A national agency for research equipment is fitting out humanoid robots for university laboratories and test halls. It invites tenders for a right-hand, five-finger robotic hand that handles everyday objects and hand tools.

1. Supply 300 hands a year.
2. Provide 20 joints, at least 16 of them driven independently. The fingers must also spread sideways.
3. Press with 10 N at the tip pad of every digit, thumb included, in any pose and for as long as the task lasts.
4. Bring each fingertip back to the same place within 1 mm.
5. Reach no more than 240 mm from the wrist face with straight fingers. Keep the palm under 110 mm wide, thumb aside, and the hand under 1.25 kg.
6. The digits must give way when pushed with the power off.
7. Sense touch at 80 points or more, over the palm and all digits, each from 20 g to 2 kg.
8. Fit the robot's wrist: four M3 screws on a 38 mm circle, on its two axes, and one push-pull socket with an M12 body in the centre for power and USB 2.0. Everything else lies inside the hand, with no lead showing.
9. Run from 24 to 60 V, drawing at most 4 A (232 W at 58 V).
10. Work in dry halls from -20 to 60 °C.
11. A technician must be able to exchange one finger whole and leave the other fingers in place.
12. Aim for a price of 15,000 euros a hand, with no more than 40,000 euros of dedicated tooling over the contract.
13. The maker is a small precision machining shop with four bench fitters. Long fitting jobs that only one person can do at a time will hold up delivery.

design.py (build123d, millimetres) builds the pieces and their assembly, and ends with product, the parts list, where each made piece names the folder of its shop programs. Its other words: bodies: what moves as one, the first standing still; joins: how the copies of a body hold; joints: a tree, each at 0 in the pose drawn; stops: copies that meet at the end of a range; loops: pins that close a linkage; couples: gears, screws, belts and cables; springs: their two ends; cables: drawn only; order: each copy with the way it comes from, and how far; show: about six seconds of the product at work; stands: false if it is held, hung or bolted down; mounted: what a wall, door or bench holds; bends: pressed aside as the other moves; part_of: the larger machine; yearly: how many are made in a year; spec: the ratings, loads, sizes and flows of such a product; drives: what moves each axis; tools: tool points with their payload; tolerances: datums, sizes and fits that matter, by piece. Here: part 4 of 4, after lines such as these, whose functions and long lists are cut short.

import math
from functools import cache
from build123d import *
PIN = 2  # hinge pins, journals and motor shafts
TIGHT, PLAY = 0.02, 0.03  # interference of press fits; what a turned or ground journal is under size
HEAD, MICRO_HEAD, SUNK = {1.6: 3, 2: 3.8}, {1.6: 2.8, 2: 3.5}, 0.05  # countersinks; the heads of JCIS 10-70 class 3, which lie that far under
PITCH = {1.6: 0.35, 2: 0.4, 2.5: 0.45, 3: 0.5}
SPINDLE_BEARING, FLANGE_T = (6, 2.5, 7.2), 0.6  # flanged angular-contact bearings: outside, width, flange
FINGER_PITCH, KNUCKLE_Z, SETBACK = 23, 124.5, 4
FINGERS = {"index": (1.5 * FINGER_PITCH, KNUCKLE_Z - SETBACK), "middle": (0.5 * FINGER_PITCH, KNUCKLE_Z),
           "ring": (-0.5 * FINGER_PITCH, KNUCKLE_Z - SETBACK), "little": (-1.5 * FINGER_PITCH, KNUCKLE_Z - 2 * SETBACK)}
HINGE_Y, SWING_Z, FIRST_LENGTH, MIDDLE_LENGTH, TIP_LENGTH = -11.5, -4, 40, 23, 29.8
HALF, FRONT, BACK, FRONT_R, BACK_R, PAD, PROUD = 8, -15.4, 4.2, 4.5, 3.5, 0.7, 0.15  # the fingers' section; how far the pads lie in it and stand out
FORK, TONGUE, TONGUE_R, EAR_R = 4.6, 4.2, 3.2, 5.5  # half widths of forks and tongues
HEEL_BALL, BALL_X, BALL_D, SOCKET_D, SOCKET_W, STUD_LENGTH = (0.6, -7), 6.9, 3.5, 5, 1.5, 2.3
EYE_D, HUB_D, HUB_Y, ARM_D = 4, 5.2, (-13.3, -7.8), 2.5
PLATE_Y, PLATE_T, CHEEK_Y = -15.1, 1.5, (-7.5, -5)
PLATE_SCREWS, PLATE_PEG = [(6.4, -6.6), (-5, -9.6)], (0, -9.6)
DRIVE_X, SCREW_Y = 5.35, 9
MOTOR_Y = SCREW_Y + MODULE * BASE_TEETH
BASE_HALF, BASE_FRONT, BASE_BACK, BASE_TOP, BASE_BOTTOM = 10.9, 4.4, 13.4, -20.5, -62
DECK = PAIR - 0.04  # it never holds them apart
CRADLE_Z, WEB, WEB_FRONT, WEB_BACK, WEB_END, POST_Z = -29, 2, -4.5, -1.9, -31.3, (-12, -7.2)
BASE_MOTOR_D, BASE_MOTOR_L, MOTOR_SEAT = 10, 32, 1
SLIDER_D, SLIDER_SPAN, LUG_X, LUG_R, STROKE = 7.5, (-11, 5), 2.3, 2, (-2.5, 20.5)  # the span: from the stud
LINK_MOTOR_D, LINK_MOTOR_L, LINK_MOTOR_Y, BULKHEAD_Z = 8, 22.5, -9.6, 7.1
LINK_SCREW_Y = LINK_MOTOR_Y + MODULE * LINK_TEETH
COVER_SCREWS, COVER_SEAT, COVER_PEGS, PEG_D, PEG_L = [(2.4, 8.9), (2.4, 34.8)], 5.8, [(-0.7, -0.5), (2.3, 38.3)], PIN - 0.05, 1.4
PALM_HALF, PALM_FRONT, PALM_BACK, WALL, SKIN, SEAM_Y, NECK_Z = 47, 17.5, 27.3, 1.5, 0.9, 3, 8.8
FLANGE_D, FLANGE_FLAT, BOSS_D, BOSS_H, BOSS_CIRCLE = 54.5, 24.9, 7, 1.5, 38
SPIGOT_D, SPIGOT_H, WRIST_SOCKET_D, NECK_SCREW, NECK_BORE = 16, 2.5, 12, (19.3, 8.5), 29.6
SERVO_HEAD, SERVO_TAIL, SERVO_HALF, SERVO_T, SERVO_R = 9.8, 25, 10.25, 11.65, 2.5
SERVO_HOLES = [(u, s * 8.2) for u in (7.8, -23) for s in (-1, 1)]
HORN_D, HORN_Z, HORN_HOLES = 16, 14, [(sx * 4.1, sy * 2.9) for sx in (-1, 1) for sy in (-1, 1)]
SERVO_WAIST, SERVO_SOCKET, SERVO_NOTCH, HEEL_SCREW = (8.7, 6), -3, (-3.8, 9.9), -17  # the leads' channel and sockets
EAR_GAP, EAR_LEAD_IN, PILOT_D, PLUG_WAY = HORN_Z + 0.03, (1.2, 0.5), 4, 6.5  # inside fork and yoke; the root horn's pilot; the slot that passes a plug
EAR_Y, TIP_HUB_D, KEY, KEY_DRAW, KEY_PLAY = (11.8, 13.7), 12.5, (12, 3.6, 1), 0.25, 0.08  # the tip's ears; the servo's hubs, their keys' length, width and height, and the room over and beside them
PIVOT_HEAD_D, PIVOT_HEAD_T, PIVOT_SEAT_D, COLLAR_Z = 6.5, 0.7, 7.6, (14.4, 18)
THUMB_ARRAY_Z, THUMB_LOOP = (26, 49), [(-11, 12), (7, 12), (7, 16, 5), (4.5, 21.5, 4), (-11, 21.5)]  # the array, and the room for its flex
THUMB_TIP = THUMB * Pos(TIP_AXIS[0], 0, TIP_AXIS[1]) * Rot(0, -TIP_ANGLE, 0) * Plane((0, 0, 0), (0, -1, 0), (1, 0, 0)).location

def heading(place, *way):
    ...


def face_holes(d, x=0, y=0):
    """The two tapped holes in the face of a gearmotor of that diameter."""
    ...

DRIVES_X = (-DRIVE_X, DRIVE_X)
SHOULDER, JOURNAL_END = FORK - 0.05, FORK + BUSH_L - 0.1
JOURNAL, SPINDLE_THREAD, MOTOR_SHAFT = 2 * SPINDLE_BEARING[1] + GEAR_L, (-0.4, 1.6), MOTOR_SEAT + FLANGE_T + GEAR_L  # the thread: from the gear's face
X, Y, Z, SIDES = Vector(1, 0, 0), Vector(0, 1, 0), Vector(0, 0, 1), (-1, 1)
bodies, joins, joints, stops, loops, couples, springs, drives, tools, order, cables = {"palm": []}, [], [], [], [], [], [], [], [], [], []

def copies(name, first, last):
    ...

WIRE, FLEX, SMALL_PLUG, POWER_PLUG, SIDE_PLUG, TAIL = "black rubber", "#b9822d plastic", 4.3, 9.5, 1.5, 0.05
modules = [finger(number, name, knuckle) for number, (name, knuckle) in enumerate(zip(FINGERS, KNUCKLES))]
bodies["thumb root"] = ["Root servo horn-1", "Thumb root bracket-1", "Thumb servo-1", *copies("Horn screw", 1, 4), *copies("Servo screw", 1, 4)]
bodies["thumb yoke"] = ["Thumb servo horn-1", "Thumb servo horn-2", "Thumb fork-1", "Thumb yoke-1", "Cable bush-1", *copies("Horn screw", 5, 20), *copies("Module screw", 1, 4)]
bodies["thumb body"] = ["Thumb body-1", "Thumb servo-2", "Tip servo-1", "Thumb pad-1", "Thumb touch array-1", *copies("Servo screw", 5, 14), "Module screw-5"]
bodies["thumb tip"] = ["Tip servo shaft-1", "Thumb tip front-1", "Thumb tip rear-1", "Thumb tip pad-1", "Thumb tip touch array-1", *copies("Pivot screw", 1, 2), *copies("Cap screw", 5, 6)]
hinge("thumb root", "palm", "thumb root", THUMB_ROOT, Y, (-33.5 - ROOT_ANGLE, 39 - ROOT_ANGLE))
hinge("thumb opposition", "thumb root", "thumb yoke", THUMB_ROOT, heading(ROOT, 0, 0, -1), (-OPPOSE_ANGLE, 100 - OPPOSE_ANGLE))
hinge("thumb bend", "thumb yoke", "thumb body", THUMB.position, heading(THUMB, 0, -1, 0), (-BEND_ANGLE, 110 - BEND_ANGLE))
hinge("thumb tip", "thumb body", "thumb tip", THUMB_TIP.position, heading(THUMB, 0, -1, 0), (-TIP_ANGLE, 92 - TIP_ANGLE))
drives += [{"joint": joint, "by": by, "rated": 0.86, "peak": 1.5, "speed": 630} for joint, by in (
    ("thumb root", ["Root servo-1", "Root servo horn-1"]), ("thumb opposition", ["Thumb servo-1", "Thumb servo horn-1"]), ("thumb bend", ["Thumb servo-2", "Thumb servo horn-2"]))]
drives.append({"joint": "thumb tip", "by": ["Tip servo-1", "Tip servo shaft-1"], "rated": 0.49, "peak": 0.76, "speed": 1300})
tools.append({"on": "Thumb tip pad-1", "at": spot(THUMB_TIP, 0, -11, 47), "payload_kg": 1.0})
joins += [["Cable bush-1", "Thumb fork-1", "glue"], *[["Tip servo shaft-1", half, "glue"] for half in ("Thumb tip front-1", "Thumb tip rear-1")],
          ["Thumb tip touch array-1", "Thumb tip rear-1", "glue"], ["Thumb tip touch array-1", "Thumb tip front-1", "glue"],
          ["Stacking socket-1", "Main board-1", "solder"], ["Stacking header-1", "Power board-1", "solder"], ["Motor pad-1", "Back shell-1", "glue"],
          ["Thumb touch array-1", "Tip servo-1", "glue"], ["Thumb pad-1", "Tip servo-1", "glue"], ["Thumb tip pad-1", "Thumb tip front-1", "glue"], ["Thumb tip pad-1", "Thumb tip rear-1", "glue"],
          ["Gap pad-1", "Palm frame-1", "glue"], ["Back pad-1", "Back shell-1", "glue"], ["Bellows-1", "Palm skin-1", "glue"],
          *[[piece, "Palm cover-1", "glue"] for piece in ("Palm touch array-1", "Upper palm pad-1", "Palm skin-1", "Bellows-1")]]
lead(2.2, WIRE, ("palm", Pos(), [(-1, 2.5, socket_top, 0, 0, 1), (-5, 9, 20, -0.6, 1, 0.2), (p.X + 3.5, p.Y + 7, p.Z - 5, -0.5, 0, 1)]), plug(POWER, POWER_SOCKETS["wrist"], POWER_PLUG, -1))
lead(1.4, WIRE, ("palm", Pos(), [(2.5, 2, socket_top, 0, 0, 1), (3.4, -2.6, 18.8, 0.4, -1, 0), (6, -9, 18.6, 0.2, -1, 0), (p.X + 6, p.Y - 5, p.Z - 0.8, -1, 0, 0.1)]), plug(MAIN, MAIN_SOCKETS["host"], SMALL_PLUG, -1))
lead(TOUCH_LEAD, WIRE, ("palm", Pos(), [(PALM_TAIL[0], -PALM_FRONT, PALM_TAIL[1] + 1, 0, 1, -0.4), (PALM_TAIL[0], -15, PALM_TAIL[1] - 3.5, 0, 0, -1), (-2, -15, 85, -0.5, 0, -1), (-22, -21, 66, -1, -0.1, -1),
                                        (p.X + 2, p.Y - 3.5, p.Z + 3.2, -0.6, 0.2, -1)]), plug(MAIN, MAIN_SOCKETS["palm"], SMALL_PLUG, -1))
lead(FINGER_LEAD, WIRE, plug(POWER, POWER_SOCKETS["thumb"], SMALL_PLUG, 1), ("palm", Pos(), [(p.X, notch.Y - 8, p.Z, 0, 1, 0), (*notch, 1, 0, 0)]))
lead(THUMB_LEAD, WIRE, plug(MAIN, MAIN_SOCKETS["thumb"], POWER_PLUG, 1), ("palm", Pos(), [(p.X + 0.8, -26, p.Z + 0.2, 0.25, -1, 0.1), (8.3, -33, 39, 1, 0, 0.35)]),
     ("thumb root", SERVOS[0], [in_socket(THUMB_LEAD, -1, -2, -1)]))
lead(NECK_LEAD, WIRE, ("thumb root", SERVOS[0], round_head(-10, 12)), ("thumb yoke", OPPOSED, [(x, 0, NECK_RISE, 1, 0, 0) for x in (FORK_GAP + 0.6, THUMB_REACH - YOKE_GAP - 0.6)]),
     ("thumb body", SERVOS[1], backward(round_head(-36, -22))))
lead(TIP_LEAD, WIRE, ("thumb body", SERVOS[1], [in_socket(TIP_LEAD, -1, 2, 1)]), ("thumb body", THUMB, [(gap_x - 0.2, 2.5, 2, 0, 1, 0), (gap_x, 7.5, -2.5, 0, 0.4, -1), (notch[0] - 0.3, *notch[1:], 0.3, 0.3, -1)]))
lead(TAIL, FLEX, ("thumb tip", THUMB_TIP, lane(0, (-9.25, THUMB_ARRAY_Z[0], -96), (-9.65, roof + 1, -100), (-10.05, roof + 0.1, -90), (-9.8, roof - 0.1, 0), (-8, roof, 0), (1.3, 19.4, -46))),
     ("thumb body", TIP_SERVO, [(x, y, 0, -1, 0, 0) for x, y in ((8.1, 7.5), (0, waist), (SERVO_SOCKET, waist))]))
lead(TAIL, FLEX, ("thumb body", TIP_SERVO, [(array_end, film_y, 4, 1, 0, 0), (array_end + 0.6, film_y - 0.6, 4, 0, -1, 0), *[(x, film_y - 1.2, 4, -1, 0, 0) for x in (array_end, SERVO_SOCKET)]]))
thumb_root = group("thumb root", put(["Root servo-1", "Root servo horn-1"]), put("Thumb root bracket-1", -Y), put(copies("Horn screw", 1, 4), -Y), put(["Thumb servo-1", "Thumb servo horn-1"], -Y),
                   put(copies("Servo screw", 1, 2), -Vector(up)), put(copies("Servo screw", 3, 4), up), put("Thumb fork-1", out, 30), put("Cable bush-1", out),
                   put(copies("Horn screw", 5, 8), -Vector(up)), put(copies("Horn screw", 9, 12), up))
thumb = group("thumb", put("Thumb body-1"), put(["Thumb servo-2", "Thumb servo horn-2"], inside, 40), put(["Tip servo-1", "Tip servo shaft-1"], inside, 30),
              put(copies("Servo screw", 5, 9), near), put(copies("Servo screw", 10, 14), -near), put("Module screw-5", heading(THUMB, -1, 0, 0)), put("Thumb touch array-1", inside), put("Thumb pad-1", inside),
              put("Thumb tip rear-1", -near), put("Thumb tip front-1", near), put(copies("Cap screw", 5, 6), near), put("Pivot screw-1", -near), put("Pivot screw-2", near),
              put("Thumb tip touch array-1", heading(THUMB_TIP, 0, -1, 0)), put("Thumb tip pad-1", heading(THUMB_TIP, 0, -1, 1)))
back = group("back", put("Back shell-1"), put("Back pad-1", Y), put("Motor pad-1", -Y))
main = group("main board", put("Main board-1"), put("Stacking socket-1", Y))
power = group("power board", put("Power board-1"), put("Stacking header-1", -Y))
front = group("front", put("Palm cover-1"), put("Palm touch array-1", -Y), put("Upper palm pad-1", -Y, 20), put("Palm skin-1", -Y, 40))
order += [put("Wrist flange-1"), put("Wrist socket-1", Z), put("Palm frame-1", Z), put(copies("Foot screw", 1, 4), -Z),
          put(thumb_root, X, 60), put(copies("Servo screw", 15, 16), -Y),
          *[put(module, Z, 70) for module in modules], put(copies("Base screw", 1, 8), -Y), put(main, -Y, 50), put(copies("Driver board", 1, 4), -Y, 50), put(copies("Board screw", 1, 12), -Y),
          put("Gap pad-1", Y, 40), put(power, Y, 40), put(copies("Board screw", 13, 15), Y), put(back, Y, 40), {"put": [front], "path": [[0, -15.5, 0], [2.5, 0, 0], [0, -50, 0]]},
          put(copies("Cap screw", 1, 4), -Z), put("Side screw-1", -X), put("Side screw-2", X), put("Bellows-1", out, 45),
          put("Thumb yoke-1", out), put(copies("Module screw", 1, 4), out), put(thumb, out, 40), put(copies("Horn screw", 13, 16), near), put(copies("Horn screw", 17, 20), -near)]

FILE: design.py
def made(name, material, finish):
    return {name: {"folder": name.lower().replace(" ", "_"), "material": material, "finish": finish}}


def male(size, length, start=0.0, pitch=None):
    return [{"male": True, "d": size, "pitch": pitch or PITCH[size], "from": [0, 0, start], "to": [0, 0, -length]}]


def tapped(size, places, mouth, depth, sides=SIDES):
    return [{"male": False, "d": size, "pitch": PITCH[size], "from": [u, v, s * mouth], "to": [u, v, s * (mouth - depth)]} for s in sides for u, v in places]


def sunk_bought(size, length):
    return {"bought": f"countersunk cross-recess micro screw M{size}x{length}, JCIS 10-70 class 3, head {MICRO_HEAD[size]}, thread lock", "material": "stainless steel 304", "finish": "stainless steel",
            "threads": male(size, length + SUNK, (size - HEAD[size]) / 2)}


def unit(name, finish, **parts):
    """The parts of one bought unit: piece=(grams, threads)."""
    return {piece.replace("_", " "): {"bought": name, "finish": finish, "material": "steel", "grams": grams, **({"threads": rest[0]} if rest else {})} for piece, (grams, *rest) in parts.items()}


def touch(what, points):
    return {"bought": f"{what}: flexible touch array, {points} pressure points, 10 to 2500 g, with its scanning chip; "
                      f"across joints one layer of rolled-annealed copper in polyimide, {TAIL} thick", "material": "polyimide", "finish": "#b9822d plastic", "grams": 0.1}


ALLOY, SHELL, STEEL, STAINLESS, BRONZE, RUBBER = "aluminium 7075-T6", "aluminium 6061-T6", "alloy steel 42CrMo4", "stainless steel 304", "phosphor bronze", "rubber NBR"
GREY, DARK, SILVER, BLACK, SOFT = "#6c7073 anodised", "#45484b anodised", "#a3adb8 anodised", "#1d1e20 anodised", "#2c2e32 rubber"
SERVO = "brushless micro servo {}:1, {} N m, 12 to 24 V, with driver and absolute encoder, {}"
case_threads = [*tapped(2, SERVO_HOLES, SERVO_T, 4.5), {"male": False, "d": 2, "pitch": PITCH[2], "from": [HEEL_SCREW, SERVO_HALF, 0], "to": [HEEL_SCREW, SERVO_HALF - 4.5, 0]}]
spindle_thread = male(1.6, -JOURNAL - SPINDLE_THREAD[1], JOURNAL + SPINDLE_THREAD[0])
horn_threads = tapped(2, HORN_HOLES, HORN_Z, 2.3)
pieces = {}
for material, finish, names in (
        (ALLOY, DARK, ["Wrist flange", "Palm frame"]), (SHELL, DARK, ["Back shell", "Palm cover"]), (ALLOY, BLACK, ["Finger base"]),
        (ALLOY, GREY, ["Finger first link", "Finger link cover", "Finger middle link", "Fingertip link", "Coupler"]),
        (ALLOY, SILVER, ["Thumb root bracket", "Thumb fork", "Thumb yoke", "Thumb body", "Thumb tip front", "Thumb tip rear"]),
        (STEEL, "blackened steel", ["Knuckle plate", "Swing pin", "Drive link"]), (STEEL, "steel", ["Base gear", "Link gear"]),
        (STAINLESS, "stainless steel", ["Push rod", "Lead guard"]), ("stainless steel 420", "stainless steel", ["Knuckle cross"]), ("spring steel", "steel", ["Knuckle spring", "Tip spring"]),
        (BRONZE, "bronze", ["Base slider", "Inner base slider", "Link slider"]),
        (RUBBER, SOFT, ["Back pad", "Upper palm pad", "Palm skin", "Bellows", "Finger first pad", "Finger middle pad", "Fingertip pad", "Thumb pad", "Thumb tip pad"]),
        ("FR4", "green", ["Main board", "Power board", "Driver board"])):
    for name in names:
        pieces.update(made(name, material, finish))
pieces.update({
    **unit("coreless DC motor 10 mm, 12 V 4 W, with 5:1 gearhead and magnetic encoder", "steel", Base_motor=(12, tapped(1.6, face_holes(BASE_MOTOR_D), 0, 3, (1,))), Base_motor_shaft=(0.2,)),
    **unit("coreless DC motor 8 mm, 12 V 2 W, with 16:1 gearhead and magnetic encoder", "steel", Link_motor=(5.7, tapped(1.6, face_holes(LINK_MOTOR_D), 0, 3, (1,))), Link_motor_shaft=(0.18,)),
    **unit("miniature ball screw 3 x 0.5, 32 long, end machined", "steel", Base_spindle=(1.9, spindle_thread), Base_ball_nut=(1,)),
    **unit("miniature ball screw 3 x 0.5, 22 long, end machined", "steel", Link_spindle=(1.4, spindle_thread), Link_ball_nut=(1,)),
    **unit("ball joint 3.5 with M2 stud", "steel", Ball_stud=(0.25, male(2, BALL_X - FORK + STUD_LENGTH, FORK - BALL_X)), Ball_socket=(0.12,)),
    **unit("flanged angular-contact ball bearing 2 x 6 x 2.5, 30 degrees, 300 N static thrust, in matched back-to-back pairs with 10 N of preload", "steel", Spindle_bearing_outer_ring=(0.28,), Spindle_bearing_inner_ring=(0.08,)),
    **unit(SERVO.format(214, 1.5, "one horn"), "#9a9a9a paint", Root_servo=(41, case_threads), Root_servo_horn=(4, horn_threads[4:])),
    **unit(SERVO.format(214, 1.5, f"two horns, {2 * HORN_Z} +0/-0.04 over both"), "#9a9a9a paint", Thumb_servo=(40, case_threads), Thumb_servo_horn=(5, horn_threads)),
    **unit(SERVO.format(108, 0.76, "two keyed hubs"), "#9a9a9a paint", Tip_servo=(41, case_threads), Tip_servo_shaft=(4, tapped(2.5, [(0, 0)], EAR_Y[0] + KEY[2], 7))),
    "Wrist socket": {"bought": "push-pull panel socket, M12 x 1 body, 8 poles, keyed, 60 V 5 A, with leads, thread lock", "material": "brass", "finish": "nickel", "grams": 6, "threads": [{"male": True, "d": WRIST_SOCKET_D, "pitch": 1, "from": [0, 0, NECK_Z + SPIGOT_H], "to": [0, 0, BOSS_H]}]},
    "Cable bush": {"bought": "nylon tube 4 x 3.4, cut to length, as a cable bush", "material": "PA6", "finish": "white plastic", "grams": 0.03},
    "Stacking socket": {"bought": "board-to-board socket 2 x 6, 2 mm pitch, surface mount, 4.5 high, 3 A a pin", "material": "PA6", "finish": "black plastic", "grams": 0.4},
    "Stacking header": {"bought": "board-to-board pin header 2 x 6, 2 mm pitch, surface mount, 3 A a pin", "material": "PA6", "finish": "black plastic", "grams": 0.3},
    "Tail sleeve": {"bought": "neoprene sleeve 5.5 x 5, cut to length and pressed flat, as a cable bush", "material": "rubber", "finish": "black rubber", "grams": 0.01},
    "Lead sleeve": {"bought": "neoprene sleeve 2.6 x 2, cut to length and pressed flat, as a cable grip", "material": "rubber", "finish": "black rubber", "grams": 0.01},
    "Gap pad": {"bought": "thermal pad 14 x 18 x 2.5, 6 W/mK, self-adhesive", "material": "silicone", "finish": "#8fa3b8 rubber", "grams": 2},
    "Motor pad": {"bought": "thermal pad 84 x 10 x 3, 6 W/mK, self-adhesive", "material": "silicone", "finish": "#8fa3b8 rubber", "grams": 7},
    "Knuckle bush": {"bought": "bronze bush 2 x 3 x 1.5, CuSn8", "material": "bronze", "finish": "bronze", "grams": 0.05},
    "Swing bush": {"bought": "flanged bronze bush 2 x 3 x 6, CuSn8, outside s7", "material": "bronze", "finish": "bronze", "grams": 0.2},
    "Joint bush": {"bought": "flanged bronze bush 2 x 3 x 2.2, CuSn8, bore for a dowel", "material": "bronze", "finish": "bronze", "grams": 0.1},
    "Palm touch array": touch("palm sheet, with an I2C lead", "2 x 5"), "Root touch array": touch("root of a finger's one-piece strip, with its I2C lead", "2 x 3"),
    "Touch array": touch("middle of a finger's one-piece strip", "2 x 3"), "Tip touch array": touch("end of a finger's one-piece strip", "2 x 3"),
    "Thumb touch array": touch("root of the thumb's one-piece strip, with its plug for the servo bus", "2 x 3"), "Thumb tip touch array": touch("end of the thumb's one-piece strip", "2 x 3"),
    "Link pin": {"bought": "ISO2338 2x9"}, "Coupler pin": {"bought": "ISO2338 2x7"}, "Middle pin": {"bought": "ISO2338 2x12"}, "Tip pin": {"bought": "ISO2338 2x14"},
    "Stop pin": {"bought": "ISO2338 2x9"}, "Spring pin": {"bought": "ISO2338 2x8"},
    "Cover screw": {"bought": "ISO4762 M1.6x4"}, "Spindle nut": {"bought": "ISO4032 M1.6"}, "Board screw": {"bought": "ISO7045 M2x5"}, "Cap screw": {"bought": "ISO4762 M2x6"}, "Foot screw": {"bought": "ISO4762 M3x8"},
    "Plate screw": sunk_bought(1.6, 5), "Motor screw": sunk_bought(1.6, 3), "Side screw": sunk_bought(2, 2.5), "Horn screw": sunk_bought(2, 4.5), "Base screw": sunk_bought(2, 4),
    "Servo screw": sunk_bought(2, 5), "Module screw": sunk_bought(2, 6),
    "Pivot screw": {"bought": "low-head cross-recess screw M2.5x5, thread lock", "material": STAINLESS, "finish": "stainless steel", "threads": male(2.5, 5)}})


def drawing(datums, *features):
    return {"general": "ISO 2768-mK", "datums": [list(p) for p in datums], "features": list(features)}


def seat(at, position, size=None):
    return {"at": list(at), "position": position, **({"size": size} if size else {})}


def placed(*at):
    return {"at": list(at), "place": 0.02}


def swing_seats(axis_y, peg_r, swing, peg):
    """Swing pin and peg go in at once: both are placed from the fork's parting face and the swing axis."""
    return ([(PLATE_SCREWS[1][0] / 2, PLATE_Y + PLATE_T, PLATE_PEG[1]), (0, axis_y, SWING_Z)],
            seat((0, axis_y, SWING_Z), swing, "H7"), seat((PLATE_PEG[0] + peg_r, PLATE_Y + PLATE_T / 2, PLATE_PEG[1]), peg))


def gear_seats(xs, screw_y, motor_y, low, motor_z):
    """The gears' centres come closer by less than 0.1, of the 0.11 that their backlash allows. The deck is never thicker than the bearings' flanges lie apart."""
    rim = screw_y - (SPINDLE_BEARING[0] + SLIDER_D) / 4
    return [placed(xs[0], rim, low + DECK), *[f for x in xs for f in (seat((x, screw_y, low + DECK / 2), 0.03, "H7"), seat((x, motor_y, motor_z), 0.04, [0, 0.05]), placed(x, rim, low))]]


def link_half(side, peg_r, zone, peg_size):
    """Pegs and hinges of the first link or its cover, all in zones of one size from the parting face and both pegs: the pegs' pitches differ by no more than their 0.05 of play."""
    pegs = [(FORK - PEG_L / 2, y + peg_r, z) for y, z in COVER_PEGS]
    return ([(FORK, BACK - 0.5, FIRST_LENGTH / 2), *pegs], *[seat(p, zone, peg_size) for p in pegs], *[seat((side * (FORK + 1), HINGE_Y, z), zone, "H7") for z in (0, FIRST_LENGTH)])


def two_faces(one, other):
    """Two faces of a fork or tongue, the second placed from the first. A finger's hinges keep 0.06 to 0.14 of side play, fork and yoke 0.04 to 0.12 over their horns."""
    return drawing([one], placed(*other))


tolerances = {
    "Finger base": drawing(*swing_seats(sum(CHEEK_Y) / 2, (PIN - PLAY) / 2, 0.02, 0.025), *gear_seats(DRIVES_X, SCREW_Y, MOTOR_Y, BASE_TOP - DECK, CRADLE_Z + 3)),
    "Knuckle plate": drawing(*swing_seats(PLATE_Y + PLATE_T / 2, PIN / 2, 0.04, 0.04)),
    "Finger first link": drawing(*link_half(-1, 0, 0.02, "H7"), placed(-FORK, HINGE_Y + 2.5, FIRST_LENGTH), *gear_seats([0], LINK_SCREW_Y, LINK_MOTOR_Y, BULKHEAD_Z, BULKHEAD_Z + MOTOR_SEAT + 1)),
    "Finger link cover": drawing(*link_half(1, PEG_D / 2, 0.025, "h9")),
    "Knuckle cross": two_faces(*[(s * SHOULDER, HINGE_Y + (ARM_D + PIN) / 4, 0) for s in SIDES]),
    "Finger middle link": two_faces(*[(s * TONGUE, 0, MIDDLE_LENGTH / 8) for s in SIDES]),
    "Fingertip link": two_faces(*[(s * FORK, 0, 2) for s in SIDES]),
    "Thumb fork": two_faces(*[(0, 0, s * EAR_GAP) for s in SIDES]),
    "Thumb yoke": two_faces(*[(0, s * EAR_GAP, 0) for s in SIDES]),
    **{f"Thumb tip {word}": drawing([(0, 0, THUMB_ARRAY_Z[0]), (s * (EAR_Y[1] - PIVOT_HEAD_T / 2), 0, 0)], placed(s * EAR_Y[0], KEY[1], 0),
                                    *[placed(s * (EAR_Y[0] + KEY[2] / 2), k * (KEY[1] + KEY_PLAY) / 2, KEY[1]) for k in SIDES]) for word, s in (("front", 1), ("rear", -1))}}


def hand(swing=0, bend=(0, 0), thumb=(0, 0, 0, 0), only=None):
    pose = {f"{name} {joint}": angle for name, (x, _) in FINGERS.items()
            for joint, angle in zip(("swing", "knuckle", "middle"), (round(swing * x / (1.5 * FINGER_PITCH), 1), *(bend if only in (None, name) else (10, 15))))}
    return {**pose, **dict(zip(("thumb root", "thumb opposition", "thumb bend", "thumb tip"), thumb))}


product = {
    "name": "Five-finger dexterous robot hand", "yearly": 300, "stands": False, "mounted": ["Wrist flange-1"], "part_of": "humanoid robot",
    "pieces": pieces, "bodies": bodies, "joins": joins, "joints": joints, "stops": stops, "loops": loops, "couples": couples, "springs": springs, "drives": drives, "tools": tools, "order": order,
    # Supply: 24 to 60 V, 4 A at most, from the host through the wrist socket to the power board: fuse, a clamp that blows it if the poles are changed, and a 100 V switch that a precision
    #   reference opens between 61.7 and 63.3 V, short of the converters' 65. The host's stop button cuts it. The controller reads the supply's voltage through a divider, and the digits' currents
    #   over the bus; under 41 V it shares out the 4 A, which at 24 V are 5.9 A for both rails together.
    # Two rails of 15 V, 5 A from the power board's converters, each with a clamp. They go to the root servo, and by the stacking header to the main board.
    #   Fingers: the bridges chop, so a gripping motor draws only its winding's loss: 1.1 A for all twelve at rated torque, 4.5 A at peak torque; 3.7 A at rated torque and full speed.
    #   Thumb: 1.1 A a servo at rated torque and full speed, 4.4 A in all. The controller keeps each rail under 5 A, and lowers the speed first.
    # 3.3 V from a 32 V regulator on the main board (0.2 A) and on each driver board (0.1 A), for controllers, encoders and touch arrays.
    # Each finger: two base motors (0.45 A rated, 0.9 A peak) and the link motor (0.24 A, 0.5 A) on the three bridges of its driver board, which chop at 100 kHz through chokes and trip at 1.47 and 0.9 A;
    #   one six-core lead each for winding and encoder; its touch strip by I2C on a four-core lead to the same board; one lead with 15 V, behind a fuse of 2.5 A, and the RS-485 bus to the main board.
    # Thumb: each servo has its own driver, current limit and encoder; three of them and the touch strip hang on one chain from the main board, through the neck, behind a fuse of 4 A.
    #   The root servo has a fuse of 2.5 A on the power board. Every lead of the thumb bears the converter's whole 5 A.
    # The palm's array goes by I2C to the main board on a plug of four poles, and USB 2.0 from there to the wrist socket on one of five: like plugs have like pins.
    # There are no brakes and no fan: the joints backdrive. The base motors' heat goes through a pad into the back shell, the converters' through frame and flange.
    #   The palm sheds 10 W at 30 K; rated load on all digits makes 18 W, and is short-time duty. Each driver board's thermistor and a model of the windings lower the current in time.
    "cables": cables,
    "bends": [["Bellows-1", piece] for piece in ("Thumb fork-1", "Thumb yoke-1", "Thumb servo-1", "Thumb servo horn-1", *copies("Module screw", 1, 4), *copies("Horn screw", 5, 12), "Cable bush-1")],
    "show": [{"move": hand(0, (50, 42), (-34, 20, -18, -13), "index"), "seconds": 1.3}, {"move": hand(0, (54, 44), (-57, 34, -15, -16), "ring"), "seconds": 1.1},
             {"move": hand(20, thumb=(8, -35, -35, -35)), "seconds": 1.4}, {"move": hand(0, (80, 85), (0, -10, -10, 10)), "seconds": 1.4}, {"move": hand(), "seconds": 1.4}],
    "tolerances": tolerances,
    "spec": {"grams": 1100, "size": [None, None, 217.3], "volts": 58, "watts": 232, "celsius": [-20, 60],
             "loads": [{"on": "Fingertip pad-2", "newtons": 10, "way": list(Y), "at": tools[1]["at"]}, {"on": "Thumb tip pad-1", "newtons": 10, "way": heading(THUMB_TIP, 0, 1, 0), "at": tools[-1]["at"]}]},
}
